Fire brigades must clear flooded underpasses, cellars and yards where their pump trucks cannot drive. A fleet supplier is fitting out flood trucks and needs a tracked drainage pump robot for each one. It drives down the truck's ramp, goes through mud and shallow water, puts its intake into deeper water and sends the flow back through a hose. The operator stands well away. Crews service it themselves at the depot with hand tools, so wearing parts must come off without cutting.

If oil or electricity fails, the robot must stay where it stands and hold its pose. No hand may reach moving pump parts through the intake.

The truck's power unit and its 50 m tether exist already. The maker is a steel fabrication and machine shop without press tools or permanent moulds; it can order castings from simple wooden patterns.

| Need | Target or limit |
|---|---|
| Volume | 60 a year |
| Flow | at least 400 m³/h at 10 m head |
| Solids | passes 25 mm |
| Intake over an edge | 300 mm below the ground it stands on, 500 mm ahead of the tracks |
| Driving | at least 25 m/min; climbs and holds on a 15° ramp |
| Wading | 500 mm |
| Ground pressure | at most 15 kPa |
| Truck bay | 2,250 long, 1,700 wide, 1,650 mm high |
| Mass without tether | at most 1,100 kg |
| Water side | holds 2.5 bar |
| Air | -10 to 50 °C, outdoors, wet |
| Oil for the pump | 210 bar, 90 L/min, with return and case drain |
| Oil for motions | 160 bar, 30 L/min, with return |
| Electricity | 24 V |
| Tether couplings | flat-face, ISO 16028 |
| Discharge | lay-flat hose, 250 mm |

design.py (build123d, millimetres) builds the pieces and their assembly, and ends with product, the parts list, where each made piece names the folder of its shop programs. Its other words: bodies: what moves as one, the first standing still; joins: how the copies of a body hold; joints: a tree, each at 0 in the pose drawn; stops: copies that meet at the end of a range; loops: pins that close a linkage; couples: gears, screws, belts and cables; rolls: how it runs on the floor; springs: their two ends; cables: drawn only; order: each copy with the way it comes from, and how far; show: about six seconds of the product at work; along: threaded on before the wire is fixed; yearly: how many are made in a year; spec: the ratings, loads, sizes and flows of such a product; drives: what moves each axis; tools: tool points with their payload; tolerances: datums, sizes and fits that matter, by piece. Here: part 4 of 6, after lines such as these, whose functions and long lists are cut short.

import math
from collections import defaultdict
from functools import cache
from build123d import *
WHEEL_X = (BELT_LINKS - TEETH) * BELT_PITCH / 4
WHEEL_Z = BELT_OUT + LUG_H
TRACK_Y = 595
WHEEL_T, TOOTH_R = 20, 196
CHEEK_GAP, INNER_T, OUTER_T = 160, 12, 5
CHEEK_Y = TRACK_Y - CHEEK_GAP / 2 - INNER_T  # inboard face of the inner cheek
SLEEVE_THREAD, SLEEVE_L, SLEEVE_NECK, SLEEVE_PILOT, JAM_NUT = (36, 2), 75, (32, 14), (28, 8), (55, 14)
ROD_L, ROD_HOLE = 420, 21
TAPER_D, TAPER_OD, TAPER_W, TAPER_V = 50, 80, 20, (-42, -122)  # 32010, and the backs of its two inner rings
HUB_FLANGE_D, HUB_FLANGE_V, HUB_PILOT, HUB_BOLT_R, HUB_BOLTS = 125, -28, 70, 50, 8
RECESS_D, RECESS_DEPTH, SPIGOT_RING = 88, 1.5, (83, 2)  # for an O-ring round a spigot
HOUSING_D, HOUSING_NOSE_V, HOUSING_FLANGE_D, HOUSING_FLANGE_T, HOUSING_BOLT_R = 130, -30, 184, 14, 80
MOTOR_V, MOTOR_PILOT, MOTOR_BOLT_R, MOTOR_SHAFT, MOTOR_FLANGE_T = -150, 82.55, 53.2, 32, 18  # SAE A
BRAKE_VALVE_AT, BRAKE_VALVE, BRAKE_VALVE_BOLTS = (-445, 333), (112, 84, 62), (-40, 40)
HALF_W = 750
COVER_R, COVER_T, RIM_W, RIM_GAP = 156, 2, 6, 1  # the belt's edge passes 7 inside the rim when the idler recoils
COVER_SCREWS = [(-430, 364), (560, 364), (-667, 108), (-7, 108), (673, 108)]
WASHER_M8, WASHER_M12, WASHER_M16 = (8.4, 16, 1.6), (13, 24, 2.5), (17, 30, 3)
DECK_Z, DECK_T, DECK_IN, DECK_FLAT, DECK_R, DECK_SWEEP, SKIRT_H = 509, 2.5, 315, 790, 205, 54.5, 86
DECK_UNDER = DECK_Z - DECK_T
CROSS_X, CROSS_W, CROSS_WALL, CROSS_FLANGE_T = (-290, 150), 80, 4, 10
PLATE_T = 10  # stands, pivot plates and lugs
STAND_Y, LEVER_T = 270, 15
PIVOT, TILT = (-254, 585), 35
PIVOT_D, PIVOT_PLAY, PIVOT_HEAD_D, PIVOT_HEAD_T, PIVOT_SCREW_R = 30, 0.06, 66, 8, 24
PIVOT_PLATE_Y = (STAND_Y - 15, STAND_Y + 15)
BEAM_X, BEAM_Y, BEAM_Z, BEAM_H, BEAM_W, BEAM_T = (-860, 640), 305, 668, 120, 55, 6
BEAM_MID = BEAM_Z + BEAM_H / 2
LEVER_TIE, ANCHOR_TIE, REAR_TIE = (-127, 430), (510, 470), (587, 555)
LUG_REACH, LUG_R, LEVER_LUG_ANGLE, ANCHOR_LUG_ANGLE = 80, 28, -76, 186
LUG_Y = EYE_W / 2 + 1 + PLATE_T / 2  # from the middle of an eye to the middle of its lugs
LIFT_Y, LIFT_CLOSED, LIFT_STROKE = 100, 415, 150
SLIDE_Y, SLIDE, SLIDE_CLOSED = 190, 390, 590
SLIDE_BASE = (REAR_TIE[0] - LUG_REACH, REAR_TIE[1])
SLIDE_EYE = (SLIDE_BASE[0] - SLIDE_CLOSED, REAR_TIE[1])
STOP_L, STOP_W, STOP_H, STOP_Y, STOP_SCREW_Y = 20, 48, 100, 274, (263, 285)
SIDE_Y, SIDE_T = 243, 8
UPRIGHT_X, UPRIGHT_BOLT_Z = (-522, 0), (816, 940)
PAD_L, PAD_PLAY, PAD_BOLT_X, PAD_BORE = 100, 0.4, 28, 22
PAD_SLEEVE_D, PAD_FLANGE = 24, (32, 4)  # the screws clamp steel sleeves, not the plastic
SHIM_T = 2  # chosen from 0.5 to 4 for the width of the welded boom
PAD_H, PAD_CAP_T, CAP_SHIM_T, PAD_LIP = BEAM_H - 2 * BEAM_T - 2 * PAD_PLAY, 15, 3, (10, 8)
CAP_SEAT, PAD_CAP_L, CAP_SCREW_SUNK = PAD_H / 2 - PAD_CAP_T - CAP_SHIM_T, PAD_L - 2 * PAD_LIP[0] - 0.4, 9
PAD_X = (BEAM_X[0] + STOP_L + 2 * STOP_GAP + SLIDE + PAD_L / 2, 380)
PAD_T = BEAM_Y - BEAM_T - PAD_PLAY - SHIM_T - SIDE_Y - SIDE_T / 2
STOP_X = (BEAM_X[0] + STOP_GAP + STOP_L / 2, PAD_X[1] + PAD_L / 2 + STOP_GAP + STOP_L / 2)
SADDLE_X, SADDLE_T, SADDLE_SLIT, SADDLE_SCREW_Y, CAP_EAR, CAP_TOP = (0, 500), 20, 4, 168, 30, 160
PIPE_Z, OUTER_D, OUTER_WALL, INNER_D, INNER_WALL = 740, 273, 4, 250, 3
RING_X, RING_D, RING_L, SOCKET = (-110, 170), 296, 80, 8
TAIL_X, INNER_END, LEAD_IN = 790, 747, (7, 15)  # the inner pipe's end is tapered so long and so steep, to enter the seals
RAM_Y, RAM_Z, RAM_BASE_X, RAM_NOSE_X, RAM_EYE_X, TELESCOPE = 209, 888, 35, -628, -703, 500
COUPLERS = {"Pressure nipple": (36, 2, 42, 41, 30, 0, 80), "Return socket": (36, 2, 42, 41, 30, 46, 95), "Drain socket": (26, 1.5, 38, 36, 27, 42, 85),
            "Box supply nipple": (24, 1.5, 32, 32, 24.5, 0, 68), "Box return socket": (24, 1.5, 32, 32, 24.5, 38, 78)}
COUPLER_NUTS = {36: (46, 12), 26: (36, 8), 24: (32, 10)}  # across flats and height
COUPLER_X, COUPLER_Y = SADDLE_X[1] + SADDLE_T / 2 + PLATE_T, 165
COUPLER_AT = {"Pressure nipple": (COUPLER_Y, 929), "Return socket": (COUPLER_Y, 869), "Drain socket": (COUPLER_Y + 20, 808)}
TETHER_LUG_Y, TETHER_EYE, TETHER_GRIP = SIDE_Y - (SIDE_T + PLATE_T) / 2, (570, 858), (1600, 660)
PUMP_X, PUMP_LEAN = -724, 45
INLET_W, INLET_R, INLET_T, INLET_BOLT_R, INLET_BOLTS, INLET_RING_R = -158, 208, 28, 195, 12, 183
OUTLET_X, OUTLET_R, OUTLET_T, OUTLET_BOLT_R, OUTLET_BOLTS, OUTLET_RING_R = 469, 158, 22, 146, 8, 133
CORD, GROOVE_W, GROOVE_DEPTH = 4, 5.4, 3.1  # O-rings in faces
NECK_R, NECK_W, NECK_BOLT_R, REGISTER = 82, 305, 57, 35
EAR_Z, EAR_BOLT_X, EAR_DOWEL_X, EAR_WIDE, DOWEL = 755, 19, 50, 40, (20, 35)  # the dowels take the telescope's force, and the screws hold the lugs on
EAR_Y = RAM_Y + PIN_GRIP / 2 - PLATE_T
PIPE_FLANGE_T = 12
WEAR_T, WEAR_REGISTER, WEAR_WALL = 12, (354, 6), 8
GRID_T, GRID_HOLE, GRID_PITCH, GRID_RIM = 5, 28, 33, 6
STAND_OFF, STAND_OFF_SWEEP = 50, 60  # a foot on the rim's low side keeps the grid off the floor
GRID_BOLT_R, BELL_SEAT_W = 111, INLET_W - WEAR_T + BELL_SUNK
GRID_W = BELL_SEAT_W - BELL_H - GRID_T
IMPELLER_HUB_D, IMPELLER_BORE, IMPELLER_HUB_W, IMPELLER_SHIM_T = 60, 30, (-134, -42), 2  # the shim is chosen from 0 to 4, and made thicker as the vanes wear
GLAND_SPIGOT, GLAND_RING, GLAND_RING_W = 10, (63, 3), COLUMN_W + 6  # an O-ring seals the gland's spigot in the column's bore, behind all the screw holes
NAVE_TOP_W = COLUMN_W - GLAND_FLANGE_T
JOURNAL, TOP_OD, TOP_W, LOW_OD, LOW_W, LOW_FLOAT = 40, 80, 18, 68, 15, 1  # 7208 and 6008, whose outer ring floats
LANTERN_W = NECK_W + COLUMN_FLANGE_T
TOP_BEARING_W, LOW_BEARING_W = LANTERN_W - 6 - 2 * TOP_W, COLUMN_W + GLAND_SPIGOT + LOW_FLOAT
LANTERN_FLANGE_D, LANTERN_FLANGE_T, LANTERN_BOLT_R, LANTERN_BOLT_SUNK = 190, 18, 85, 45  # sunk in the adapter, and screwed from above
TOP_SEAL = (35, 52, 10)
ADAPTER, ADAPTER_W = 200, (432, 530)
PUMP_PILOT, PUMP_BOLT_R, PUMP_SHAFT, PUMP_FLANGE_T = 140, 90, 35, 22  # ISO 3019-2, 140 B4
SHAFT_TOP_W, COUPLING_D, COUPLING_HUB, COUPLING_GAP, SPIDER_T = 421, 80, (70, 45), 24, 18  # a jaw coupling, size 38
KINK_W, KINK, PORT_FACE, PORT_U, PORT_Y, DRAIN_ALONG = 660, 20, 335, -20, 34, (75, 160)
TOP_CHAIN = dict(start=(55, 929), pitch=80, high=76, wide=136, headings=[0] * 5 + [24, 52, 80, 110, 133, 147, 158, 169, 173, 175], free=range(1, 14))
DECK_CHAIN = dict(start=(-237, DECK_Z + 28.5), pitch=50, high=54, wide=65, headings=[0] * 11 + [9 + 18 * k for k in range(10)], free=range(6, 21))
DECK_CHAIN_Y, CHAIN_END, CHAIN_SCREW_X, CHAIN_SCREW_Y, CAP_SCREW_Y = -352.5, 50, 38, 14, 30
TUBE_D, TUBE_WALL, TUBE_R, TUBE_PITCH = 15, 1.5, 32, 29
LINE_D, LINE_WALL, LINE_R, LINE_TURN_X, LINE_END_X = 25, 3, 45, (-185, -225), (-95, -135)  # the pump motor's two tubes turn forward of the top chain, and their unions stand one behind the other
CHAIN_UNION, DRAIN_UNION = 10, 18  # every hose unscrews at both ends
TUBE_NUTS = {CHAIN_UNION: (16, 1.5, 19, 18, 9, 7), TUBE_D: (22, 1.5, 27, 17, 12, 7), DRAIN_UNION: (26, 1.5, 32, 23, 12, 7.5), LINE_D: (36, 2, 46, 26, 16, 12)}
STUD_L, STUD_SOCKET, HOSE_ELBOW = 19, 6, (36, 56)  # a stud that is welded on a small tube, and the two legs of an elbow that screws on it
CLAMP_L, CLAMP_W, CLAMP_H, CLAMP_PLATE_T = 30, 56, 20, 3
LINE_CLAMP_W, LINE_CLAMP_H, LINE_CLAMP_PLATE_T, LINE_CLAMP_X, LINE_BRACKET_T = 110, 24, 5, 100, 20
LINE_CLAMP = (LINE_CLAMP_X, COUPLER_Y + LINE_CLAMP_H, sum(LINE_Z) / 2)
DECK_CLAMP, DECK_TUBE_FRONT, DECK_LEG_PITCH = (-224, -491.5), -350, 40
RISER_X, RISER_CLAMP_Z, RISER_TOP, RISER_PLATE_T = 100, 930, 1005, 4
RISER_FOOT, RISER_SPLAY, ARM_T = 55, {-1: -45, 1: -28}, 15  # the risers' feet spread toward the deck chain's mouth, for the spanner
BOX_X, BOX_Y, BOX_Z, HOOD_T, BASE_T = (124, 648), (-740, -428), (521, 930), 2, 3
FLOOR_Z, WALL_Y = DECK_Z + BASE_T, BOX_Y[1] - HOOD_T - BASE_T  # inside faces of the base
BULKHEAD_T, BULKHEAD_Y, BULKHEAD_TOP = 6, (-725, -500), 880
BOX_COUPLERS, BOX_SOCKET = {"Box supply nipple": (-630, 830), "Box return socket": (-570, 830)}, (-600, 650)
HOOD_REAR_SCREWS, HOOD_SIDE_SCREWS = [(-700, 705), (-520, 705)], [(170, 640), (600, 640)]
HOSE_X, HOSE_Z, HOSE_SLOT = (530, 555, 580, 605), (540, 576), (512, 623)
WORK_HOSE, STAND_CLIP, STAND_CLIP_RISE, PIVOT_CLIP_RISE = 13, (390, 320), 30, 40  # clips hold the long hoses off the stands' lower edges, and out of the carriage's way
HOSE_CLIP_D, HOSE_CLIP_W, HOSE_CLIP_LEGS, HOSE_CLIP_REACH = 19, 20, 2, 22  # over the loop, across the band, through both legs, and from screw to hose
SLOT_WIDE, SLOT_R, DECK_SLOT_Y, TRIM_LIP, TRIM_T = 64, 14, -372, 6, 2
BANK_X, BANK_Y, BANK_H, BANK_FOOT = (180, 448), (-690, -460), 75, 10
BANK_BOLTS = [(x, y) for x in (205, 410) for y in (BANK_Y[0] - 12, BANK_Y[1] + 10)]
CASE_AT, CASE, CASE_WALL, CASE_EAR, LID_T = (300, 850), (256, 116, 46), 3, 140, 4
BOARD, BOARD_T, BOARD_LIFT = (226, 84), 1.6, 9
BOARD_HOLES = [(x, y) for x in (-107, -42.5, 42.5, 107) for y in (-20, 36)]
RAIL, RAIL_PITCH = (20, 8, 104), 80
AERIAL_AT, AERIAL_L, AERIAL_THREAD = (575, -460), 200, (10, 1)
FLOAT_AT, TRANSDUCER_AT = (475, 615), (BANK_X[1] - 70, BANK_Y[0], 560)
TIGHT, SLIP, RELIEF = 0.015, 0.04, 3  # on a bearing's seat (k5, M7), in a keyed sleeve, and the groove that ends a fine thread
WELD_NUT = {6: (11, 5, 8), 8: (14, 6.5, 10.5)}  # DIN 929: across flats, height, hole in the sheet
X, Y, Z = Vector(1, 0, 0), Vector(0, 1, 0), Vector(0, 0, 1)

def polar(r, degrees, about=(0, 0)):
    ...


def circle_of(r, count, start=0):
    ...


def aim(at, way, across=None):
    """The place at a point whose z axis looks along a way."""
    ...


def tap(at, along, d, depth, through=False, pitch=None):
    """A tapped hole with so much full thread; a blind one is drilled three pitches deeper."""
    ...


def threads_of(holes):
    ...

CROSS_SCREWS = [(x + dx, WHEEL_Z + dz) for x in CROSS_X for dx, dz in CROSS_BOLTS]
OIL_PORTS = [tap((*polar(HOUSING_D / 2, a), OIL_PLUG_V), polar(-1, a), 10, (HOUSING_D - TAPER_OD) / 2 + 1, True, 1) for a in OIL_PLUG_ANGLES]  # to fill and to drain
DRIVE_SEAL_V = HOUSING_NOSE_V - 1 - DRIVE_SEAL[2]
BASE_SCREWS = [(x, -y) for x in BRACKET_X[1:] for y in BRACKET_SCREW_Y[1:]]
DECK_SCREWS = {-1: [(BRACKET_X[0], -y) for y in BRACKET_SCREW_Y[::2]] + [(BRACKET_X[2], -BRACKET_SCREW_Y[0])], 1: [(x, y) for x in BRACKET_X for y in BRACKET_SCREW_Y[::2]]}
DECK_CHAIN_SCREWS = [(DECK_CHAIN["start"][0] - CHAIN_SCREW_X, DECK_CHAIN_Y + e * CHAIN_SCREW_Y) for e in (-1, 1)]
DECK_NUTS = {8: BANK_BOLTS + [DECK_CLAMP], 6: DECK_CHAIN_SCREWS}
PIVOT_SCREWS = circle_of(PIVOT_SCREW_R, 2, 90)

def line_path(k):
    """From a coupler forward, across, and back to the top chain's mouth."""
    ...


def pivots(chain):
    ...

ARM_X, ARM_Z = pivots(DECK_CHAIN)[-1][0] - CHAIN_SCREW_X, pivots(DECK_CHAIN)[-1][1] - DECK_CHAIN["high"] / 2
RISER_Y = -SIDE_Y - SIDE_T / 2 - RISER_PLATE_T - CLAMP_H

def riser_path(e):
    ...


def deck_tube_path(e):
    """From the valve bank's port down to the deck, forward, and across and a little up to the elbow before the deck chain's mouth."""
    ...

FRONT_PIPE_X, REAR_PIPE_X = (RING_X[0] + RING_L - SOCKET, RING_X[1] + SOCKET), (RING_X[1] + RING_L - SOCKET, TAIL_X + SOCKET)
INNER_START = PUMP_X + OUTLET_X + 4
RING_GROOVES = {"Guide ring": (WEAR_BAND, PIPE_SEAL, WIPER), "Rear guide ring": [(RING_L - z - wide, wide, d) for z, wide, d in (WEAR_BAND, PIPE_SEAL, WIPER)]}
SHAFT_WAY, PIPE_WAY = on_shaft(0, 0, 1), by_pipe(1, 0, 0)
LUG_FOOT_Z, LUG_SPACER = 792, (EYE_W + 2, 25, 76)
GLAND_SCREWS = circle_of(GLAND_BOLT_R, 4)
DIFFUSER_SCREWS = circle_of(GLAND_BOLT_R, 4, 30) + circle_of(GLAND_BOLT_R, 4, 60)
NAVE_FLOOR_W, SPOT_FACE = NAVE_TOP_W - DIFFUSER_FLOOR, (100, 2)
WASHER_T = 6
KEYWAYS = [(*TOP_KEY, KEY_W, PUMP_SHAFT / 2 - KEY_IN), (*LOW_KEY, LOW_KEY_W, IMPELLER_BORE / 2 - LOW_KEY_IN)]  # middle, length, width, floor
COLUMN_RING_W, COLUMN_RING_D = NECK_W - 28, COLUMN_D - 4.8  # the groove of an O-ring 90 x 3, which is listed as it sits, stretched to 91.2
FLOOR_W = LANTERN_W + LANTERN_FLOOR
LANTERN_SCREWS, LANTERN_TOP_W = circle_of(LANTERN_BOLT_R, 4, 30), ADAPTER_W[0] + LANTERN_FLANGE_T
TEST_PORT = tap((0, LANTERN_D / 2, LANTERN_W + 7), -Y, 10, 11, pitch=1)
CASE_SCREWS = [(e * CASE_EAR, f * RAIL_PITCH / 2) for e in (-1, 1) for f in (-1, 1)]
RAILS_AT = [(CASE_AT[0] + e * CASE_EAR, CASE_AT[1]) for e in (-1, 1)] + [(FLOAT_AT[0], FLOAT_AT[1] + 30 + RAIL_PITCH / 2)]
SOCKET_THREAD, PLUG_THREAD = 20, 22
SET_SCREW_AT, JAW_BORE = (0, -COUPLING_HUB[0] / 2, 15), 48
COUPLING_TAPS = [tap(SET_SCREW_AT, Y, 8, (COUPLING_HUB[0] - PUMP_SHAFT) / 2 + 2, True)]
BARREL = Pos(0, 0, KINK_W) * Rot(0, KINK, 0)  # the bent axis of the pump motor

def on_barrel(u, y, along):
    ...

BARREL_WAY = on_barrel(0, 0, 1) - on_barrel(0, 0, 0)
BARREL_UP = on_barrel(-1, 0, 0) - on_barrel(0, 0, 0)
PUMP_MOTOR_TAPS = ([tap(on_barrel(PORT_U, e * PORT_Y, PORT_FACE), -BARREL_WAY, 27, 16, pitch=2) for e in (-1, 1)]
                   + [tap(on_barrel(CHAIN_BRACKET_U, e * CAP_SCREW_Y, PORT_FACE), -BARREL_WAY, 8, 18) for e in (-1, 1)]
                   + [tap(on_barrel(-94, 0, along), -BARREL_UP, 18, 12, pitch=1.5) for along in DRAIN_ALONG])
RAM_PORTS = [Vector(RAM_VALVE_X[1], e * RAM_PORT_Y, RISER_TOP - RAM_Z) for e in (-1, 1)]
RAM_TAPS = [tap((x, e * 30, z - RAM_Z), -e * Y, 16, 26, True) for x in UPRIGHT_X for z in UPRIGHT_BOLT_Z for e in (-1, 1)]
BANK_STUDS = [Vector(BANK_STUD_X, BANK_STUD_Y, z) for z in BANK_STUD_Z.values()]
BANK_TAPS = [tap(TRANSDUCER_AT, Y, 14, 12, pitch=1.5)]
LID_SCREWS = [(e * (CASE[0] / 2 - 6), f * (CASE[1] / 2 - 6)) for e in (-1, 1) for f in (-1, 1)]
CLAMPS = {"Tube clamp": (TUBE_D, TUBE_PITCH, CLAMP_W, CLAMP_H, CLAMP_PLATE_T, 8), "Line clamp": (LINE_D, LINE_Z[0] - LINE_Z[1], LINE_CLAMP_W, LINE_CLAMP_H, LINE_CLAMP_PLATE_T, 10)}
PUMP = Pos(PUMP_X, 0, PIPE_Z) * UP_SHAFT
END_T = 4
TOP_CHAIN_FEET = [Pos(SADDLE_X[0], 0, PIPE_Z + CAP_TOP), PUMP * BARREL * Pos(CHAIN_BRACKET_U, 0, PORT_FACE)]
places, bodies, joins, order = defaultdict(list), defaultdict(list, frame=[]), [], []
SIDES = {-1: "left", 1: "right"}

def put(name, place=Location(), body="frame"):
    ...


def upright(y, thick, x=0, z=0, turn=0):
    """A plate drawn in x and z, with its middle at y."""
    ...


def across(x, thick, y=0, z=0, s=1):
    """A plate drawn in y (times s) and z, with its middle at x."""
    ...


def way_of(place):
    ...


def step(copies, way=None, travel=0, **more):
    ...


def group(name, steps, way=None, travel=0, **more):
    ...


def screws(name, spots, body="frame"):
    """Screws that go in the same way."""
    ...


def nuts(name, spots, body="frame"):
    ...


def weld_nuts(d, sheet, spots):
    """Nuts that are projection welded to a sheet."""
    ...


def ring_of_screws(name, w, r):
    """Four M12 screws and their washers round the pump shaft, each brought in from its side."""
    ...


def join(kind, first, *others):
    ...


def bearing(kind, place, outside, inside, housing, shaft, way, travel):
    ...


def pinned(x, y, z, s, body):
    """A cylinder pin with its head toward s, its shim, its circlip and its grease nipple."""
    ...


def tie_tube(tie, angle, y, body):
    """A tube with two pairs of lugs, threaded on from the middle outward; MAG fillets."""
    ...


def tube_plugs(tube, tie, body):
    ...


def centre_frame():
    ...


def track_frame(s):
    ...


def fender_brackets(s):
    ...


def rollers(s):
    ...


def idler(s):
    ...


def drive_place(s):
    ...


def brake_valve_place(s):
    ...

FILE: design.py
def final_drive(s):
    at, out, body = drive_place(s), s * Y, f"{SIDES[s]} sprocket"
    inward = lambda v, p=(0, 0): at * Pos(*p, v) * Rot(180, 0, 0)
    housing, shaft = put("Drive housing", at), put("Drive shaft", at, body)
    seal, cap = put("Drive seal", at * Pos(0, 0, DRIVE_SEAL_V)), put("Shaft cap", at, body)
    join("press", seal, housing)
    join("press", cap, shaft)
    plugs = [at * aim(port["at"], -Vector(port["along"]), Z) for port in OIL_PORTS]
    steps = group(f"{SIDES[s]} final drive", [
        step(housing), bearing("Taper bearing", at * Pos(0, 0, TAPER_V[0] - TAPER_W), "frame", body, housing, shaft, out, 50), step(seal, out, 20), step(shaft, out, 130),
        bearing("Taper bearing", inward(TAPER_V[1] + TAPER_W), "frame", body, housing, shaft, -out, 70),
        step(put("Slotted nut KM10", at * Pos(0, 0, TAPER_V[1] - 11), body), -out, 40), step(cap, out, 20),
        *[step(put("Oil plug", plug), way_of(plug), 15) for plug in plugs]], out, 160)
    steps.append(screws("Cap screw M10x25, thread lock", [inward(-CHEEK_GAP / 2 - INNER_T, p) for p in circle_of(HOUSING_BOLT_R, 6)]))
    steps.append(step(put("Sprocket", upright(s * TRACK_Y, WHEEL_T, -WHEEL_X, WHEEL_Z), body), path=[out * 21, -X * 420]))
    steps.append(screws("Hex screw M12x35, thread lock", [at * Pos(*p, WHEEL_T / 2) for p in circle_of(HUB_BOLT_R, HUB_BOLTS)], body))
    steps.append(step(put("Spigot O-ring", at * Pos(0, 0, MOTOR_V + RECESS_DEPTH / 2)), -out, 20))
    steps.append(step([put("Track motor", at), put("Track motor shaft", at, body)], -out, 80))
    steps.append(screws("Cap screw M12x35, thread lock", [inward(MOTOR_V - MOTOR_FLANGE_T, p) for p in circle_of(MOTOR_BOLT_R, 4)]))
    valve = brake_valve_place(s)
    return steps + [step(put("Brake valve", valve), -out, 80), screws("Cap screw M8x70, thread lock", [valve * Pos(x, 0, BRAKE_VALVE[2]) for x in BRAKE_VALVE_BOLTS])]


def track_unit(s):
    steps = group(f"{SIDES[s]} track", track_frame(s) + final_drive(s) + idler(s), s * Y, 400)
    return steps + [screws("Hex screw M12x25, thread lock", [aim((x, s * (CHEEK_Y - CROSS_FLANGE_T), z), -s * Y) for x, z in CROSS_SCREWS])] + rollers(s)


def boom():
    lever_tube, lever_steps = tie_tube(LEVER_TIE, LEVER_LUG_ANGLE, LIFT_Y, "boom")
    rear_tube, rear_steps = tie_tube(REAR_TIE, 180, SLIDE_Y, "boom")
    steps = lever_steps
    for s, side in SIDES.items():
        beam = put(f"{side.title()} beam", body="boom")
        lever, rear = (put(name, upright(s * (BEAM_Y - t / 2), t), "boom") for name, t in (("Lift lever", LEVER_T), ("Rear hanger", PLATE_T)))
        plates = [put("Pivot plate", upright(s * y, PLATE_T), "boom") for y in PIVOT_PLATE_Y]
        join("weld", beam, lever, rear, *plates)
        join("weld", lever, lever_tube, plates[1])
        join("weld", rear, rear_tube)
        steps += [step(lever, s * Y, 30), step(beam, Z, 30), step(plates[1], -X, 200), step(plates[0], -s * Y, 30), step(rear, s * Y, 30)]
        if s < 0:
            steps += group("rear tie", rear_steps, Y, 30)
    return steps + tube_plugs(lever_tube, LEVER_TIE, "boom") + tube_plugs(rear_tube, REAR_TIE, "boom")


def pivot_pins():
    steps = []
    for s in SIDES:
        at = aim((PIVOT[0], s * (PIVOT_PLATE_Y[1] + PLATE_T / 2), PIVOT[1]), s * Y)
        steps += [step(put("Pivot pin", at, "boom"), s * Y, 60), screws("Cap screw M8x16, thread lock", [at * Pos(*p, PIVOT_HEAD_T) for p in PIVOT_SCREWS], "boom")]
    return steps


LIFT_BASE, LIFT_EYE = polar(LUG_REACH, ANCHOR_LUG_ANGLE, ANCHOR_TIE), polar(LUG_REACH, LEVER_LUG_ANGLE, LEVER_TIE)
LIFT_OUT = math.dist(LIFT_BASE, LIFT_EYE) - LIFT_CLOSED
LIFT_WAY = Vector(LIFT_EYE[0] - LIFT_BASE[0], 0, LIFT_EYE[1] - LIFT_BASE[1]).normalized()


def lift_place(s):
    return Location(Plane((LIFT_BASE[0], s * LIFT_Y, LIFT_BASE[1]), x_dir=-LIFT_WAY, z_dir=Y.cross(LIFT_WAY)))


def lift_cylinder(s):
    at, y = lift_place(s), s * LIFT_Y
    unit = [put("Lift cylinder barrel", at, f"{SIDES[s]} lift barrel"), put("Lift cylinder rod", at * Pos(-LIFT_OUT, 0, 0), f"{SIDES[s]} lift rod")]
    return [step(unit, path=[LIFT_WAY * 40, Z * 400])] + pinned(LIFT_BASE[0], y, LIFT_BASE[1], s, "frame")


def carriage():
    saddles = [put("Pipe saddle", across(x, SADDLE_T, z=PIPE_Z), "carriage") for x in SADDLE_X]
    sides = [put("Carriage side", upright(s * SIDE_Y, SIDE_T), "carriage") for s in SIDES]
    ears = [put("Slide lug", upright(s * SLIDE_Y + e * LUG_Y, PLATE_T), "carriage") for s in SIDES for e in (-1, 1)]
    plate = put("Coupler plate", across(SADDLE_X[1] + (SADDLE_T + PLATE_T) / 2, PLATE_T), "carriage")
    bracket = put("Tube bracket", across(LINE_CLAMP_X, LINE_BRACKET_T), "carriage")
    arm, lug = put("Chain arm", across(ARM_X, ARM_T), "carriage"), put("Tether lug", upright(TETHER_LUG_Y, PLATE_T), "carriage")
    for saddle in saddles:
        join("weld", saddle, *sides)
    join("weld", saddles[0], *ears)
    join("weld", saddles[1], plate)
    join("weld", sides[0], arm)
    join("weld", sides[1], bracket)
    join("weld", lug, sides[1], plate)
    steps = [step(sides[0]), step(saddles, Y, 30), step(sides[1], Y, 30), step(ears[::2], -X, 30), step(ears[1::2], -X, 30), step(lug, Z, 100), step(plate, X, 100),
             step(arm, Z, 100), step(bracket, -Y, 30)]
    for s in SIDES:
        pads = [aim((x, s * (SIDE_Y + SIDE_T / 2), BEAM_MID), s * Y, -s * X) for x in PAD_X]
        caps = [at * aim((0, CAP_SEAT, SHIM_T + PAD_T / 2), Y) for at in pads]
        bolts = [at * Pos(e * PAD_BOLT_X, 0, 0) for at in pads for e in (-1, 1)]
        steps += [step([put(name, at * Pos(0, 0, z), "carriage") for at in pads], s * Y, 30) for name, z in (("Pad shim", 0), ("Slide pad", SHIM_T))]
        steps += [step([put("Pad sleeve", at * Pos(0, 0, SHIM_T), "carriage") for at in bolts], s * Y, 55),
                  screws("Cap screw M12x60", [at * Pos(0, 0, SHIM_T + PAD_T - PAD_BORE + PAD_FLANGE[1]) for at in bolts], "carriage"),
                  nuts("Lock nut M12", [at * Pos(0, 0, -SIDE_T) * Rot(180, 0, 0) for at in bolts], "carriage")]
        steps += [step([put(name, at * Pos(0, 0, z), "carriage") for at in caps], Z, 30) for name, z in (("Cap shim", 0), ("Pad cap", CAP_SHIM_T))]
        steps.append(screws("Cap screw M6x25", [at * Pos(0, 0, CAP_SHIM_T + PAD_CAP_T - CAP_SCREW_SUNK) for at in caps], "carriage"))
    return steps


def slide_stops(x, way):
    stops = [put("Slide stop", across(x, STOP_L, s * STOP_Y, BEAM_Z + BEAM_T, s), "boom") for s in SIDES]
    return [step(stops, way, 250), screws("Hex screw M10x25, thread lock", [aim((x, s * y, BEAM_Z), -Z) for s in SIDES for y in STOP_SCREW_Y], "boom")]


def slide_place(s):
    return Pos(SLIDE_BASE[0], s * SLIDE_Y, SLIDE_BASE[1])


def slide_cylinder(s):
    at, y = slide_place(s), s * SLIDE_Y
    unit = [put("Slide cylinder barrel", at, "boom"), put("Slide cylinder rod", at, "carriage")]
    return [step(unit, path=[-Z * 70, X * 20, -Z * 300])] + pinned(SLIDE_BASE[0], y, SLIDE_BASE[1], -s, "boom") + pinned(SLIDE_EYE[0], y, SLIDE_EYE[1], -s, "carriage")


def in_pipe(x, way=X):
    return aim((x, 0, PIPE_Z), way)


def outer_pipe():
    rings = [put(name, in_pipe(x), "carriage") for name, x in zip(RING_GROOVES, RING_X)]
    front, rear = put("Front outer pipe", in_pipe(FRONT_PIPE_X[0]), "carriage"), put("Rear outer pipe", in_pipe(REAR_PIPE_X[0]), "carriage")
    tail = put("Hose tail", in_pipe(TAIL_X), "carriage")
    join("weld", front, *rings)  # TIG, all round; the rings are then bored and grooved in one set-up, before the tail goes on
    join("weld", rear, rings[1], tail)
    steps = [step(rings[0])] + [step(copy, X, 30) for copy in (front, rings[1], rear, tail)]
    bands, seals, wipers = [], [], []
    for x, (band, seal, wiper), way in zip(RING_X, RING_GROOVES.values(), (X, -X)):
        bands.append(put("Wear band", in_pipe(x + band[0] + 0.2), "carriage"))
        seals.append(put("Pipe seal", in_pipe(x + seal[0] + 0.1), "carriage"))  # their lips face the tail
        wipers.append(put("Pipe wiper", in_pipe(x + wiper[0] + wiper[1] / 2, way) * Pos(0, 0, 0.1 - wiper[1] / 2), "carriage"))
    for seal, wiper, ring in zip(seals, wipers, rings):
        join("press", ring, seal, wiper)
    steps += [step(soft, in_place="opened") for soft in (bands, seals, wipers)]  # each is folded inward and springs into its groove
    steps = group("outer pipe", steps, Z, 400)
    for x, pipe in zip(SADDLE_X, (front, rear)):
        cap = put("Saddle cap", across(x, SADDLE_T, z=PIPE_Z), "carriage")
        join("clamp", cap, pipe)
        steps += [step(cap, Z, 250), screws("Cap screw M10x50, thread lock", [Pos(x, e * SADDLE_SCREW_Y, PIPE_Z + SADDLE_SLIT / 2 + CAP_EAR) for e in (-1, 1)], "carriage")]
    return steps


def on_pump(w, p=(0, 0), down=False):
    return PUMP * Pos(*p, w) * Rot(180 * down, 0, 0)


def key_place(w, floor):
    return PUMP * aim((floor, 0, w), X, Z)


def coupling_hub(at):
    """A hub that slides on its shaft and key, and its set screw."""
    screw = at * aim((0, (SLIP - PUMP_SHAFT) / 2 - 16, SET_SCREW_AT[2]), -Y)
    return [step(put("Coupling hub", at, "rotor"), way_of(at), 60), screws("Set screw M8x16, thread lock", [screw], "rotor")]


def pump():
    up, down = SHAFT_WAY, -SHAFT_WAY
    casing, column, shaft = put("Pump casing", PUMP, "head"), put("Bearing column", PUMP, "head"), put("Pump shaft", PUMP, "rotor")
    sleeve = put("Cartridge seal sleeve", PUMP, "rotor")
    join("press", sleeve, shaft)  # it slides on over its own O-ring, and the impeller clamps it
    steps = [step(casing)] + group("bearing column", [
        step(column), step(shaft, up, 470),
        *[bearing("Angular bearing", on_pump(TOP_BEARING_W + k * TOP_W), "head", "rotor", None, shaft, up, 180) for k in range(2)],
        step(put("Slotted nut KM8", on_pump(TOP_BEARING_W + 2 * TOP_W + 9, down=True), "rotor"), up, 140),
        bearing("Lower bearing", on_pump(LOW_BEARING_W), "head", "rotor", None, shaft, down, 130),
        *group("cartridge seal", [step([put("Cartridge seal gland", PUMP, "head"), sleeve]), step(put("Gland O-ring", on_pump(GLAND_RING_W), "head"), in_place="opened")], down, 110),
        screws("Cap screw M6x22", [on_pump(NAVE_TOP_W, p, True) for p in GLAND_SCREWS], "head"),
        step(put("Column O-ring", on_pump(COLUMN_RING_W), "head"), in_place="opened")], up, 460)
    lantern, seal = put("Lantern", PUMP, "head"), put("Column seal", on_pump(FLOOR_W - TOP_SEAL[2]), "head")
    join("press", seal, lantern)
    steps += [step(put("Spigot O-ring", on_pump(LANTERN_W - RECESS_DEPTH / 2), "head"), up, 140), step(lantern, up, 140), step(seal, up, 120),
              step(put("Oil plug", PUMP * aim(TEST_PORT["at"], Y), "head"), Y, 15),
              screws("Cap screw M8x50, thread lock", [on_pump(FLOOR_W, p) for p in circle_of(NECK_BOLT_R, 6)], "head"),
              step(put("Coupling key", key_place(KEYWAYS[0][0], KEYWAYS[0][3]), "rotor"), path=[way_of(key_place(0, 0)) * 10, up * 80]),
              *coupling_hub(on_pump(SHAFT_TOP_W - COUPLING_HUB[1])), step(put("Coupling spider", on_pump(SHAFT_TOP_W), "rotor"), up, 60),
              step(put("Motor adapter", PUMP, "head"), up, 100),
              step([put("Cap screw M10x50, thread lock", on_pump(ADAPTER_W[1] - LANTERN_BOLT_SUNK, p), "head") for p in LANTERN_SCREWS], up, 110),
              *group("pump motor", [step([put("Pump motor", PUMP, "head"), put("Pump motor shaft", PUMP, "rotor")]),
                                    *coupling_hub(on_pump(SHAFT_TOP_W + COUPLING_GAP + COUPLING_HUB[1], down=True))], up, 130),
              *ring_of_screws("Hex screw M12x45, thread lock", ADAPTER_W[1] + PUMP_FLANGE_T, PUMP_BOLT_R),
              step([put("Port hose end", at, "head") for at in PORT_ENDS], way_of(PORT_ENDS[0]), 30), step(put("Case relief valve", RELIEF_PLACE, "head"), way_of(RELIEF_PLACE), 30),
              step(put("Drain hose end", DRAIN_PLACE, "head"), way_of(DRAIN_PLACE), 30),
              step(put("Diffuser", PUMP, "head"), down, 230),
              screws("Cap screw M6x35, thread lock", [on_pump(NAVE_FLOOR_W, p, True) for p in DIFFUSER_SCREWS], "head"),
              step(put("Impeller shim", on_pump(IMPELLER_HUB_W[1]), "rotor"), down, 130),
              step(put("Impeller key", key_place(KEYWAYS[1][0], KEYWAYS[1][3]), "rotor"), path=[way_of(key_place(0, 0)) * 10, down * 120]),
              step(put("Impeller", PUMP, "rotor"), down, 120), step(put("Impeller washer", on_pump(IMPELLER_HUB_W[0], down=True), "rotor"), down, 60),
              screws("Cap screw M12x30, thread lock", [on_pump(IMPELLER_HUB_W[0] - WASHER_T, down=True)], "rotor"),
              step(put("Inlet O-ring", on_pump(INLET_W + GROOVE_DEPTH - CORD / 2), "head"), down, 20), step(put("Wear plate", PUMP, "head"), down, 90),
              screws("Hex screw M10x25, thread lock", [on_pump(INLET_W - WEAR_T, p, True) for p in circle_of(INLET_BOLT_R, INLET_BOLTS, 180 / INLET_BOLTS)], "head")]
    bell, grid = put("Intake bell", on_pump(GRID_W + GRID_T), "head"), put("Strainer grid", on_pump(GRID_W), "head")
    spacers = [put("Strainer spacer", on_pump(GRID_W + GRID_T, p), "head") for p in circle_of(GRID_BOLT_R, 6)]
    foot = put("Strainer foot", on_pump(GRID_W - STAND_OFF) * Rot(0, 0, -STAND_OFF_SWEEP / 2), "head")
    join("weld", grid, bell, foot, *spacers)  # TIG; the bell's neck and the spacers are then linished to one height
    steps += group("strainer", [step(grid), step(spacers, up, 30), step(bell, up, 130), step(foot, down, 30)], down, 40)
    steps.append(screws("Cap screw M8x130, thread lock", [on_pump(GRID_W, p, True) for p in circle_of(GRID_BOLT_R, 6)], "head"))
    face = PUMP_X + OUTLET_X
    pipe, flange = put("Inner pipe", in_pipe(INNER_START), "head"), put("Pipe flange", in_pipe(face), "head")
    join("weld", pipe, flange)  # TIG; the pipe is then polished and hard anodised
    steps += group("inner pipe", [step(pipe), step(flange, -X, 30), step(put("Outlet O-ring", in_pipe(face + GROOVE_DEPTH - CORD / 2), "head"), -X, 20)], X, 30)
    return steps + [screws("Cap screw M10x25, thread lock", [in_pipe(face + PIPE_FLANGE_T) * Pos(*p, 0) for p in circle_of(OUTLET_BOLT_R, OUTLET_BOLTS, 180 / OUTLET_BOLTS)], "head")]


PORT_ENDS = [PUMP * BARREL * Pos(PORT_U, e * PORT_Y, PORT_FACE) for e in (-1, 1)]
DRAIN_PLACE, RELIEF_PLACE = (PUMP * aim(on_barrel(-94, 0, along), BARREL_UP, BARREL_WAY) for along in DRAIN_ALONG)


def pump_lugs(s):
    inner, outer = (put(name, upright(s * (RAM_Y + e * LUG_Y), PLATE_T, RAM_EYE_X, RAM_Z), "head") for name, e in (("Inner pump lug", -1), ("Pump lug", 1)))
    spacer = put("Lug spacer", aim((RAM_EYE_X - LUG_SPACER[2] / 2, s * RAM_Y, LUG_FOOT_Z + LUG_SPACER[1] / 2), X), "head")
    join("weld", spacer, inner, outer)  # TIG, with a pin through both eyes
    on_lug = lambda x, way: aim((RAM_EYE_X + x, s * (EAR_Y + PLATE_T), EAR_Z), way)
    dowels = [put("Dowel pin", on_lug(e * EAR_DOWEL_X, -s * Y), "head") for e in (-1, 1)]
    join("press", "Pump casing-1", *dowels)
    return group(f"{SIDES[s]} clevis", [step(outer), step(spacer, -s * Y, 30), step(inner, -s * Y, 30)], s * Y, 80) + [
        screws("Hex screw M16x35, thread lock", [on_lug(e * EAR_BOLT_X, s * Y) for e in (-1, 1)], "head"), step(dowels, s * Y, 45)]


def union_place(end, before, across=Z):
    return aim(end, Vector(end) - Vector(before), across)


RISER_UNIONS, DECK_UNIONS = [union_place(*riser_path(e)[:2]) for e in (-1, 1)], [union_place(*deck_tube_path(e)[:-3:-1], X) for e in (-1, 1)]
RISER_ENDS, DECK_ENDS = ([at * Pos(0, 0, STUD_L - TUBE_NUTS[CHAIN_UNION][5]) * Rot(180, 0, 0) for at in studs] for studs in (RISER_UNIONS, DECK_UNIONS))
SWIVEL_ENDS = [aim(port + (-TUBE_NUTS[TUBE_D][5], -RAM_Y, RAM_Z), -X) for port in RAM_PORTS]
LINE_UNIONS = [union_place(*line_path(k)[:-3:-1]) for k in range(2)]


def with_ends(name, d, hose_at, port_at, body, **way):
    """A rigid tube with a nut for its port. For its hose, a small tube has a stud, and a large one a second nut."""
    tube, nut = put(name, body=body), put(f"Tube nut {d}", port_at, body)
    union = put("Weld stud" if d == TUBE_D else f"Tube nut {d}", hose_at, body)
    join("weld" if d == TUBE_D else "crimp", union, tube)  # TIG
    join("crimp", nut, tube)  # a nut draws a cutting ring into the tube
    return tube, group(name.lower(), [step(tube), step(union, way_of(hose_at), 40), step(nut, way_of(port_at), 40)], **way)


def couplers(spots, wall, body):
    """Couplers by their names, and a lock nut on each behind the wall."""
    return [step([put(name, at, body) for name, at in spots.items()], X, 50),
            step([put(f"Coupler nut M{COUPLERS[name][0]}", at * Pos(0, 0, -wall) * Rot(180, 0, 0), body) for name, at in spots.items()], -X, 40)]


PUMP_COUPLERS = {name: aim((COUPLER_X, *p), X) for name, p in COUPLER_AT.items()}
DRAIN_SWIVEL = PUMP_COUPLERS["Drain socket"] * Pos(0, 0, TUBE_NUTS[DRAIN_UNION][5] - COUPLERS["Drain socket"][2])


def pump_lines():
    tubes = [with_ends(name, LINE_D, LINE_UNIONS[k], union_place(*line_path(k)[:2]), "carriage", path=[-X * 20, -Y * 14, Z * 300]) for k, name in ((1, "Return tube"), (0, "Pressure tube"))]
    return couplers(PUMP_COUPLERS, PLATE_T, "carriage") + twin_clamp(aim(LINE_CLAMP, -Y), tubes, "Hex screw M10x70, thread lock", "carriage", "Line clamp") + [
        step([put("Male hose end", at, "carriage") for at in LINE_UNIONS], X, 20), step(put("Drain swivel end", DRAIN_SWIVEL, "carriage"), path=[-X * 70, Y * 18, Z * 300])]


def risers():
    plate = put("Riser plate", upright(-SIDE_Y - (SIDE_T + RISER_PLATE_T) / 2, RISER_PLATE_T), "carriage")
    tubes = [with_ends(name, TUBE_D, at, union_place(*riser_path(e)[:-3:-1]), "carriage", way=-Y, travel=600) for e, name, at in zip((-1, 1), ("Front riser tube", "Rear riser tube"), RISER_UNIONS)]
    clamp = aim((RISER_X, RISER_Y + CLAMP_H, RISER_CLAMP_Z), -Y, Z)
    steps = [step(plate)] + twin_clamp(clamp, tubes[::-1], "Hex screw M8x60", "carriage")
    steps.append(nuts("Lock nut M8", [clamp * Pos(0, 0, -RISER_PLATE_T) * Rot(180, 0, 0)], "carriage"))
    return group("risers", steps, path=[X * 15, Z * 250])


def telescope_cylinder(s):
    at, face = Pos(0, s * RAM_Y, RAM_Z), SIDE_Y + SIDE_T / 2
    steps = [step([put("Telescope cylinder barrel", at, "carriage"), put("Telescope cylinder rod", at, "head")], Z, 200)]
    if s < 0:
        steps += [step([put("Swivel hose end", end, "carriage") for end in SWIVEL_ENDS], X, 20)] + risers()
    on_plate = (UPRIGHT_X[1], UPRIGHT_BOLT_Z[1]) if s < 0 else None
    seats = [aim((x, s * (face + RISER_PLATE_T * ((x, z) == on_plate)), z), s * Y) for x in UPRIGHT_X for z in UPRIGHT_BOLT_Z]
    steps += [step([put("Washer M16", at, "carriage") for at in seats], s * Y, 10), screws("Hex screw M16x30, thread lock", [at * Pos(0, 0, WASHER_M16[2]) for at in seats], "carriage")]
    return steps + pinned(RAM_EYE_X, s * RAM_Y, RAM_Z, s, "head")


def twin_clamp(at, tubes, screw, body, kind="Tube clamp"):
    """Two tubes in a clamp with one bolt."""
    way, top = way_of(at), at * Pos(0, 0, 2 * CLAMPS[kind][3])
    halves = [put(kind + " half", at, body), put(kind + " half", top * Rot(180, 0, 0), body)]
    join("clamp", halves[1], *[tube for tube, _ in tubes])
    return [step(halves[0], way, 30), *[s for _, steps in tubes for s in steps], step(halves[1], way, 30),
            step(put(kind + " cover", top, body), way, 30), screws(screw, [top * Pos(0, 0, CLAMPS[kind][4])], body)]


def sheet_screws(spots):
    return [step([put("Washer M8", at) for at in spots], way_of(spots[0]), 10), screws("Hex screw M8x16, thread lock", [at * Pos(0, 0, WASHER_M8[2]) for at in spots])]


def fender(s):
    deck = put(f"{SIDES[s].title()} fender deck")
    skirts = [put("Fender skirt", upright(s * y, DECK_T)) for y in (DECK_IN + DECK_T / 2, HALF_W - DECK_T / 2)]
    join("weld", deck, *skirts)  # TIG, ground and brushed
    steps = [step(deck), step(skirts, -Z, 100)]
    if s < 0:
        steps += [weld_nuts(d, deck, [aim((*p, DECK_UNDER), -Z) for p in spots]) for d, spots in DECK_NUTS.items()]
        steps.append(step(put("Edge trim", Pos(sum(HOSE_SLOT) / 2, DECK_SLOT_Y, DECK_Z - DECK_T / 2)), in_place="opened"))
    return group(f"{SIDES[s]} fender", steps, Z, 150) + sheet_screws([Pos(x, y, DECK_Z) for x, y in DECK_SCREWS[s]])


CASE_PLACE = aim((CASE_AT[0], WALL_Y - RAIL[1], CASE_AT[1]), -Y)
RECEIVER_PLACE = Pos(*AERIAL_AT, BOX_Z[1] - HOOD_T)
FLOAT_PLACE = aim((FLOAT_AT[0], WALL_Y - RAIL[1], FLOAT_AT[1]), -Y)


def on_bulkhead(y, z):
    return aim((BOX_X[1] - HOOD_T, y, z), X)

def valve_box():
    base, bulkhead = put("Box base"), put("Tether bulkhead", across(BOX_X[1] - HOOD_T - BULKHEAD_T / 2, BULKHEAD_T))
    rails = [put("Mounting rail", Pos(x, WALL_Y - RAIL[1] / 2, z - RAIL[2] / 2)) for x, z in RAILS_AT]
    join("weld", base, bulkhead, *rails)  # TIG
    steps = group("box base", [step(base), step(bulkhead, Z, 30), step(rails, -Y, 30), weld_nuts(6, base, [aim((x, WALL_Y, z), -Y) for x, z in HOOD_SIDE_SCREWS]),
                               step(put("Edge trim", aim((sum(HOSE_SLOT) / 2, WALL_Y + BASE_T / 2, sum(HOSE_Z) / 2), Y)), in_place="opened")], Z, 30)
    steps += [screws("Button screw M8x20, thread lock", [Pos(x, y, FLOOR_Z) for x, y in BASE_SCREWS])]
    steps += group("valve bank", [step(put("Valve bank")), step(put("Pressure transducer", aim(TRANSDUCER_AT, -Y)), -Y, 30)], Z, 450)
    steps += [screws("Cap screw M8x25, thread lock", [Pos(x, y, FLOOR_Z + BANK_FOOT) for x, y in BANK_BOLTS]),
              *couplers({name: on_bulkhead(*p) for name, p in BOX_COUPLERS.items()}, BULKHEAD_T, "frame"), step(put("Tether socket", on_bulkhead(*BOX_SOCKET)), X, 30),
              step(put("Board case", CASE_PLACE), -Y, 100), screws("Cap screw M5x12, thread lock", [CASE_PLACE * Pos(*p, 5) for p in CASE_SCREWS]),
              step(put("Valve driver board", CASE_PLACE * Pos(0, 0, BOARD_LIFT)), -Y, 80), screws("Cap screw M3x8, thread lock", [CASE_PLACE * Pos(*p, BOARD_LIFT + BOARD_T) for p in BOARD_HOLES]),
              step(put("Board case lid", CASE_PLACE * Pos(0, 0, CASE[2])), -Y, 40), screws("Cap screw M4x12", [CASE_PLACE * Pos(*p, CASE[2] + LID_T) for p in LID_SCREWS]),
              step(put("Float switch", FLOAT_PLACE), -Y, 40), screws("Cap screw M5x12, thread lock", [FLOAT_PLACE * Pos(0, 30, 5)])]
    return steps


def hood():
    wrap = put("Hood")
    sides = [put("Hood outer side", upright(BOX_Y[0] + HOOD_T / 2, HOOD_T)), put("Hood inner side", upright(BOX_Y[1] - HOOD_T / 2, HOOD_T))]
    join("weld", wrap, *sides)  # TIG, ground and brushed
    radio = [step(put("Radio receiver", RECEIVER_PLACE), -Z, 450), step(put("Whip aerial", RECEIVER_PLACE * Pos(0, 0, HOOD_T)), Z, 15)]
    return group("hood", [step(wrap), step(sides[0], -Y, 30), step(sides[1], Y, 30), *radio], Z, 450) + [
        screws("Button screw M6x10, thread lock", [aim((BOX_X[1], y, z), X) for y, z in HOOD_REAR_SCREWS]),
        screws("Button screw M6x12, thread lock", [aim((x, BOX_Y[1], z), Y) for x, z in HOOD_SIDE_SCREWS])]


def link_places(chain, y):
    return [Pos(x, y, z) * Rot(0, -heading, 0) for (x, z), heading in zip(pivots(chain), chain["headings"] + chain["headings"][-1:])]


def link_body(name, chain, k, first, last):
    return f"{name.lower()} link {k}" if k in chain["free"] else first if k < chain["free"][0] else last


CHAINS = [("Top chain", TOP_CHAIN, 0, "carriage", "head"), ("Deck chain", DECK_CHAIN, DECK_CHAIN_Y, "frame", "carriage")]


def drag_chain(name, chain, y, first, last, feet, open_links=0):
    parts, count = [put(f"{name} fixed end", feet[0], first), put(f"{name} moving end", feet[1], last)], len(chain["headings"])
    for k, at in enumerate(link_places(chain, y)):
        body = link_body(name, chain, k, first, last)
        parts.append(put(f"{name} pin pair", at, body))
        if k < count:
            parts.append(put(f"{name} open link" if k >= count - open_links else f"{name} link", at, body))
    return [step(part, in_place="opened") for part in parts]  # sprung together link by link, and laid in whole


def chains_and_tubes():
    on_foot = [[foot * Pos(0, e * CAP_SCREW_Y, END_T) for e in (-1, 1)] for foot in TOP_CHAIN_FEET]
    steps = [*drag_chain(*CHAINS[1], [Pos(DECK_CHAIN_SCREWS[0][0], DECK_CHAIN_Y, DECK_Z), Pos(ARM_X, DECK_CHAIN_Y, ARM_Z)]),
             screws("Button screw M6x12, thread lock", [Pos(x, y, DECK_Z + END_T) for x, y in DECK_CHAIN_SCREWS]),
             screws("Button screw M6x12, thread lock", [Pos(ARM_X, y, ARM_Z + END_T) for _, y in DECK_CHAIN_SCREWS], "carriage"),
             *drag_chain(*CHAINS[0], TOP_CHAIN_FEET, 2),
             step([put("Cap screw M8x16, thread lock", at, "carriage") for at in on_foot[0]], path=[Z * 140, Y * 500]),
             step([put("Cap screw M8x16, thread lock", at, "head") for at in on_foot[1]], path=[way_of(on_foot[1][0]) * 18, Plane(on_foot[1][0]).x_dir * 150, Y * 500])]
    tubes = [with_ends(name, TUBE_D, at, union_place(*deck_tube_path(e)[:2]), "frame", way=Z, travel=200) for e, name, at in zip((-1, 1), ("Inner deck tube", "Outer deck tube"), DECK_UNIONS)]
    *pair, cover, screw = twin_clamp(Pos(*DECK_CLAMP, DECK_Z), tubes[::-1], "Hex screw M8x55, thread lock", "frame")
    steps += group("deck tubes", pair, path=[Y * 14, Z * 200]) + [cover, screw]
    return steps + [step(put(name, at, body), path=[-way_of(at) * 10, Z * 60]) for name, ends, body in (("Chain hose elbow", DECK_ENDS, "frame"), ("Chain hose end", RISER_ENDS, "carriage")) for at in ends]


def clip_pair(seat):
    """Two clips back to back, for one screw."""
    return [seat * Pos(0, 0, k * HOSE_CLIP_LEGS) * Rot(0, 0, 180 * k) for k in range(2)]


STAND_CLIP_WAY, PIVOT_CLIP_WAY = -X.rotate(Axis.Y, STAND_CLIP_RISE), X.rotate(Axis.Y, -PIVOT_CLIP_RISE)
STAND_CLIPS = {s: clip_pair(aim((STAND_CLIP[0], s * STAND_Y + PLATE_T / 2, STAND_CLIP[1]), Y, STAND_CLIP_WAY)) for s in SIDES}
PIVOT_CLIPS = clip_pair(aim((PIVOT[0], PLATE_T / 2 - PIVOT_PLATE_Y[0], PIVOT[1] - PIVOT_SCREW_R), Y, PIVOT_CLIP_WAY))


def hose_clips(pair, body="frame"):
    copies = [put("Hose clip", at, body) for at in pair] + [put("Cap screw M8x12, thread lock", pair[1] * Pos(0, 0, HOSE_CLIP_LEGS), body)]
    return [step(copy, way_of(pair[0]), 40) for copy in copies]


def side_cover(s):
    plate, rim = put("Side cover", upright(s * (HALF_W - COVER_T / 2), COVER_T)), put("Cover rim", upright(s * (HALF_W - COVER_T - RIM_W / 2), RIM_W, 0, WHEEL_Z))
    join("weld", plate, rim)  # TIG, ground and brushed
    return group(f"{SIDES[s]} cover", [step(plate), step(rim, -s * Y, 30)], s * Y, 50) + sheet_screws([aim((x, s * HALF_W, z), s * Y) for x, z in COVER_SCREWS])


order += centre_frame() + lift_cylinder(-1) + lift_cylinder(1)
order += group("boom", boom() + slide_stops(STOP_X[1], X) + group("carriage", carriage(), -X, 1450) + slide_stops(STOP_X[0], -X) + slide_cylinder(-1) + slide_cylinder(1), Z, 400)
order += pivot_pins() + [s for side in SIDES for s in pinned(LIFT_EYE[0], side * LIFT_Y, LIFT_EYE[1], side, "boom")]
order += track_unit(-1) + track_unit(1)
# The belts are endless: each is levered over its wheels with the idler wound back. To change one, the side cover comes off,
# the fender is unscrewed and propped up, with its box and hoses left on, and its brackets are taken off
order += [step([put("Track belt", upright(s * TRACK_Y, 0, 0, WHEEL_Z)) for s in SIDES], in_place="wound")]
order += fender_brackets(-1) + fender_brackets(1) + fender(-1) + fender(1) + valve_box()
order += hose_clips(STAND_CLIPS[-1]) + hose_clips(STAND_CLIPS[1]) + hose_clips(PIVOT_CLIPS, "boom")
order += outer_pipe() + pump_lines() + group("pump", pump() + pump_lugs(-1) + pump_lugs(1), -X, 1100) + telescope_cylinder(1) + telescope_cylinder(-1)
order += chains_and_tubes() + hood() + side_cover(-1) + side_cover(1) + [step(put("Tether plug", on_bulkhead(*BOX_SOCKET)), X, 20)]


# ================================================================ pieces
BLACK, YELLOW, BRUSHED = "black paint", "#e0a020 paint", "brushed stainless steel"
S355, STAINLESS, ALLOY = "structural steel S355", "stainless steel 304", "aluminium 6061-T6"
MADE = {
    (S355, BLACK): ["Inner cheek", "Outer cheek", "Left-hand track flange", "Right-hand track flange", "Spring abutment", "Fork back", "Fork leg", "Cover standoff", "Fender bracket", "Bracket foot", "Idler hub", "Idler disc",
                    "Spring seat", "Spring plate", "Cross tube", "Cross flange"],
    (S355, YELLOW): ["Boom stand", "Pivot boss", "Tie tube", "Cylinder lug", "Left beam", "Right beam", "Pivot plate", "Lift lever", "Rear hanger", "Slide stop", "Carriage side",
                     "Pipe saddle", "Saddle cap", "Slide lug", "Coupler plate", "Tether lug", "Chain arm", "Tube bracket"],
    ("steel C45", BLACK): ["Track roller", "Drive housing"],
    ("steel C45", "zinc steel"): ["Roller axle", "Idler axle"],
    (S355, "zinc steel"): ["Axle washer"],
    ("wear steel 450 HB", BLACK): ["Sprocket"],
    ("ductile iron", "zinc steel"): ["Wear plate"],
    ("spring steel", BLACK): ["Recoil spring"],
    ("phosphor bronze", "bronze"): ["Inner fork guide", "Outer fork guide"],
    (STAINLESS, BRUSHED): ["Side cover", "Cover rim", "Left fender deck", "Right fender deck", "Fender skirt", "Riser plate", "Front riser tube", "Rear riser tube", "Inner deck tube",
                           "Outer deck tube", "Pressure tube", "Return tube", "Pump lug", "Inner pump lug", "Lug spacer", "Intake bell", "Strainer grid", "Strainer foot", "Strainer spacer", "Impeller washer", "Seal collar", "Guide keeper", "Tension sleeve", "Mounting rail", "Box base", "Tether bulkhead", "Hood",
                           "Hood outer side", "Hood inner side", "Pad shim", "Cap shim", "Pad sleeve"],
    ("stainless steel 420", "stainless steel"): ["Drive shaft", "Pivot pin", "Cylinder pin", "Pump shaft"],
    ("stainless steel 316", "stainless steel"): ["Impeller"],
    (ALLOY, "aluminium"): ["Front outer pipe", "Rear outer pipe", "Inner pipe", "Guide ring", "Rear guide ring", "Hose tail", "Pipe flange", "Bearing column", "Lantern", "Motor adapter"],
    ("aluminium A356", "aluminium"): ["Pump casing", "Diffuser"],
    ("acetal (POM)", "white plastic"): ["Slide pad", "Pad cap"],
    ("FR4", "green"): ["Valve driver board"],
}
pieces = {name: {"folder": name.lower().replace(" ", "_").replace("-", "_"), "material": material, "finish": finish} for (material, finish), names in MADE.items() for name in names}


def buy(what, material, *parts, threads=()):
    """A bought unit: each part is (name, finish, grams); the threads are in the first."""
    for k, (name, finish, grams) in enumerate(parts):
        pieces[name] = {"bought": what, "material": material, "finish": finish, "grams": grams, **({"threads": list(threads)} if threads and not k else {})}


def stud(d, pitch, length, at=(0, 0, 0), way=-Z):
    return [{"male": True, "d": d, "pitch": pitch, "from": Vector(at), "to": Vector(at) + way * length}]


def nut_thread(size):
    d, pitch, _, _, deep, inside = TUBE_NUTS[size]
    return threads_of([tap((0, 0, -inside), Z, d, deep, True, pitch)])


def tube_studs(ends, way):
    return [thread for end in ends for thread in stud(*TUBE_NUTS[TUBE_D][:2], 16, end, way)]


def rings(name, what, outer, inner, material="bearing steel 100Cr6"):
    buy(what, material, (name + " outer ring", "ground steel", outer), (name + " inner ring", "ground steel", inner))


STANDARDS = {"Hex screw": "ISO4017", "Cap screw": "ISO4762", "Button screw": "ISO7380", "Set screw": "ISO4026", "Lock nut": "ISO7040"}
for name in list(places):
    kind, _, size = name.partition(",")[0].rpartition(" ")
    if kind in STANDARDS:
        pieces[name] = {"bought": f"{STANDARDS[kind]} {size}", "finish": "stainless steel"}
pieces.update({f"Washer M{d}": {"bought": f"ISO7089 M{d}", "finish": "stainless steel"} for d in (8, 12, 16)})
pieces.update({"Dowel pin": {"bought": "ISO2338 {}x{}".format(*DOWEL), "finish": "stainless steel"},
               "Tension rod": {"bought": f"ROD M20x{ROD_L}", "finish": "stainless steel"}, "Spigot O-ring": {"bought": "ORING {}x{}".format(*SPIGOT_RING)},
               "Column O-ring": {"bought": "ORING 91.2x3"}, "Gland O-ring": {"bought": "ORING {}x{}".format(*GLAND_RING)}, "Inlet O-ring": {"bought": f"ORING {2 * INLET_RING_R - CORD}x{CORD}"},
               "Outlet O-ring": {"bought": f"ORING {2 * OUTLET_RING_R - CORD}x{CORD}"}})
rings("Wheel bearing", "stainless ball bearing 6204-2RS, 20 x 47 x 14, sealed and greased", 60, 46, "stainless steel 440C")
rings("Taper bearing", "taper roller bearing 32010, 50 x 80 x 20", 120, 250)
rings("Angular bearing", "angular contact ball bearing 7208 B-2RS, 40 x 80 x 18, sealed and greased for life", 170, 200)
rings("Lower bearing", "ball bearing 6008-2RS, 40 x 68 x 15, sealed and greased for life", 100, 90)
buy("rubber track belt 280 x 90 x 44, with steel cores and cords", "rubber", ("Track belt", "black rubber", 48000))
buy("cassette seal 30 x 52 x 10 for mud and water, nbr, with its own stainless running sleeve, greased", "rubber", ("Wheel seal", "black rubber", 40))
buy("cassette seal 60 x 85 x 10 for mud and oil, nbr, with its own stainless running sleeve, greased", "rubber", ("Drive seal", "black rubber", 85))
buy("thin hexagon nut DIN 936 M36 x 2, brass", "brass C360", ("Sleeve nut", "brass", 190), threads=threads_of([tap((0, 0, 0), Z, SLEEVE_THREAD[0], JAM_NUT[1], True, SLEEVE_THREAD[1])]))
buy("cassette seal 35 x 52 x 10 for mud and water, nbr, with its own stainless running sleeve, greased", "rubber", ("Column seal", "black rubber", 34))
buy("sealing end cap 40 x 7, nbr on a steel cup", "rubber", ("Shaft cap", "black rubber", 14))
buy("double cartridge mechanical seal 40 mm, silicon carbide, with oil bath and O-rings", "stainless steel 316", ("Cartridge seal gland", "stainless steel", 780), ("Cartridge seal sleeve", "stainless steel", 820))
buy("hub of a jaw coupling size 38, steel, bore 35 H7 with keyway", "steel", ("Coupling hub", "zinc steel", 1150), threads=threads_of(COUPLING_TAPS))
buy("spider of a jaw coupling size 38, polyurethane 98 Shore A, 325 N m", "TPU", ("Coupling spider", "red rubber", 55))
buy("precision shim ring 30 x 50 x 2, stainless", "stainless steel 316", ("Impeller shim", "stainless steel", 20))
buy("hydraulic case relief valve, opens at 5 bar to the air, M18 x 1.5", "steel", ("Case relief valve", "zinc steel", 55), threads=stud(18, 1.5, 10))
buy("polyurethane U-cup rod seal 250 x 270 x 15", "TPU", ("Pipe seal", "blue rubber", 110))
buy("polyurethane wiper 250 x 262 x 7", "TPU", ("Pipe wiper", "blue rubber", 32))
buy("guide strip 25 x 2.5 of fabric and phenolic resin, cut for 250", "phenolic laminate", ("Wear band", "brown plastic", 64))
buy("wrapped composite bush 30 x 34 x 15, bronze backed", "phosphor bronze", ("Pivot bush", "bronze", 25))
buy("shim ring DIN 988 25 x 35 x 2, stainless", STAINLESS, ("Pin shim", "stainless steel", 7))
buy("stainless shaft circlip DIN 471 25 x 1.2", "stainless spring steel 301", ("Circlip", "stainless steel", 2))
buy("parallel key DIN6885 A 10 x 8 x 40, steel C45", "steel C45", ("Coupling key", "bright steel", 24))
buy("parallel key DIN6885 A 8 x 7 x 63, stainless", "stainless steel 316", ("Impeller key", "stainless steel", 27))
buy("slotted lock nut DIN 981 KM10, M50 x 1.5, self-locking", "steel", ("Slotted nut KM10", "steel", 140), threads=threads_of([tap((0, 0, 0), Z, TAPER_D, 11, True, 1.5)]))
buy("slotted lock nut DIN 981 KM8, M40 x 1.5, self-locking", "steel", ("Slotted nut KM8", "steel", 85), threads=threads_of([tap((0, 0, 0), Z, JOURNAL, 9, True, 1.5)]))
for d, (_, high, _) in WELD_NUT.items():
    buy(f"hexagon weld nut DIN 929 M{d}, stainless", STAINLESS, (f"Weld nut M{d}", "stainless steel", d - 2), threads=threads_of([tap((0, 0, -d / 8), Z, d, high + d / 8, True)]))
for (name, (d, pitch, tail, *_)), size, grams in zip(COUPLERS.items(), (19, 19, 16, 12.5, 12.5), (680, 1020, 680, 370, 560)):
    buy(f"hydraulic flat-face bulkhead {name.split()[-1]} ISO 16028, size {size}, M{d} x {pitch}", "stainless steel 316", (name, "stainless steel", grams), threads=stud(d, pitch, tail))
    buy(f"bulkhead lock nut M{d} x {pitch}, stainless", "stainless steel 316", (f"Coupler nut M{d}", "stainless steel", {36: 78, 26: 38, 24: 35}[d]),
        threads=threads_of([tap((0, 0, 0), Z, d, COUPLER_NUTS[d][1], True, pitch)]))
for tube, series, grams in ((TUBE_D, "L", 42), (LINE_D, "S", 210)):
    buy(f"hydraulic union nut with cutting ring, ISO 8434-1 {tube}{series}", "stainless steel 316", (f"Tube nut {tube}", "stainless steel", grams), threads=nut_thread(tube))
buy("hydraulic weld-on connector ISO 8434-1 10L, M16 x 1.5, socket for tube 15", "stainless steel 316", ("Weld stud", "stainless steel", 32), threads=stud(*TUBE_NUTS[CHAIN_UNION][:2], 11, (0, 0, STUD_L)))
buy("hydraulic hose end DN19, straight, male 25S, M36 x 2", "stainless steel 316", ("Male hose end", "stainless steel", 420), threads=stud(*TUBE_NUTS[LINE_D][:2], 19, (0, 0, -TUBE_NUTS[LINE_D][5]), Z))
buy("stainless cone-head grease nipple DIN 71412, M6 x 1", STAINLESS, ("Grease nipple", "stainless steel", 3), threads=stud(6, 1, 5.5))
buy("taper screw plug DIN906 M10x1, steel, hexagon socket 5", "mild steel S235", ("Oil plug", "zinc steel", 4), threads=[{**stud(10, 1, 8)[0], "taper": "1:16"}])
buy("hydraulic orbital motor 250 cm3, 160 bar, 560 N m, with spring brake 700 N m, SAE A, splined shaft 14T 12/24", "cast iron", ("Track motor", "dark grey paint", 13000), ("Track motor shaft", "steel", 1100))
buy("hydraulic bent-axis piston motor 63 cm3, 210 bar, 195 N m, ISO 3019-2", "cast iron", ("Pump motor", "#34363b paint", 31000), ("Pump motor shaft", "steel", 1400), threads=threads_of(PUMP_MOTOR_TAPS))
buy("hydraulic cylinder 50/30 x 150, made to order, closed 415, eye ends for 25 mm pins, with load-holding valve, 180 bar", "steel", ("Lift cylinder barrel", YELLOW, 4600), ("Lift cylinder rod", "chrome", 2600))
buy("hydraulic cylinder 40/25 x 390, made to order, closed 590, eye ends for 25 mm pins, with pilot check valve, 180 bar", "steel", ("Slide cylinder barrel", YELLOW, 4600), ("Slide cylinder rod", "chrome", 2500))
buy("hydraulic cylinder 50/30 x 500, made to order, block mounted, with pilot check valve, 180 bar", "steel", ("Telescope cylinder barrel", YELLOW, 10000), ("Telescope cylinder rod", YELLOW, 4700),
    threads=threads_of(RAM_TAPS) + tube_studs(RAM_PORTS, -X))
buy("hydraulic counterbalance valve, double, with brake release shuttle, 40 L/min", "steel", ("Brake valve", "dark grey paint", 3200))
buy("hydraulic valve bank, five 4/3 proportional solenoid valves NG6, three on pressure reducers, coils 24 V 30 W with IP67 plugs", "aluminium", ("Valve bank", "dark grey paint", 21000),
    threads=threads_of(BANK_TAPS) + tube_studs(BANK_STUDS, -Y))
buy("hydraulic hose end DN19, swivel elbow M27 x 2", "steel", ("Port hose end", "zinc steel", 520), threads=stud(27, 2, 10))
buy("hydraulic hose end DN16, swivel elbow M18 x 1.5", "steel", ("Drain hose end", "zinc steel", 290), threads=stud(18, 1.5, 10))
for name, form, size, grams in (("Swivel hose end", "DN8, straight", TUBE_D, 100), ("Chain hose end", "DN8, straight", CHAIN_UNION, 65), ("Chain hose elbow", "DN8, 90 degrees", CHAIN_UNION, 85),
                                ("Drain swivel end", "DN16, straight", DRAIN_UNION, 200)):
    buy(f"hydraulic hose end {form}, swivel nut {size}L", "stainless steel 316", (name, "stainless steel", grams), threads=nut_thread(size))
buy("rubber edge trim EPDM for sheet of 2.5 to 3, cut to length", "rubber EPDM", ("Edge trim", "black rubber", 18))
buy("circular connector, keyed panel socket M20 x 1.5, 4 poles 16 A, IP68", "stainless steel 316", ("Tether socket", "stainless steel", 55),
    threads=stud(SOCKET_THREAD, 1.5, 16) + stud(PLUG_THREAD, 1, 13, (0, 0, 20)))
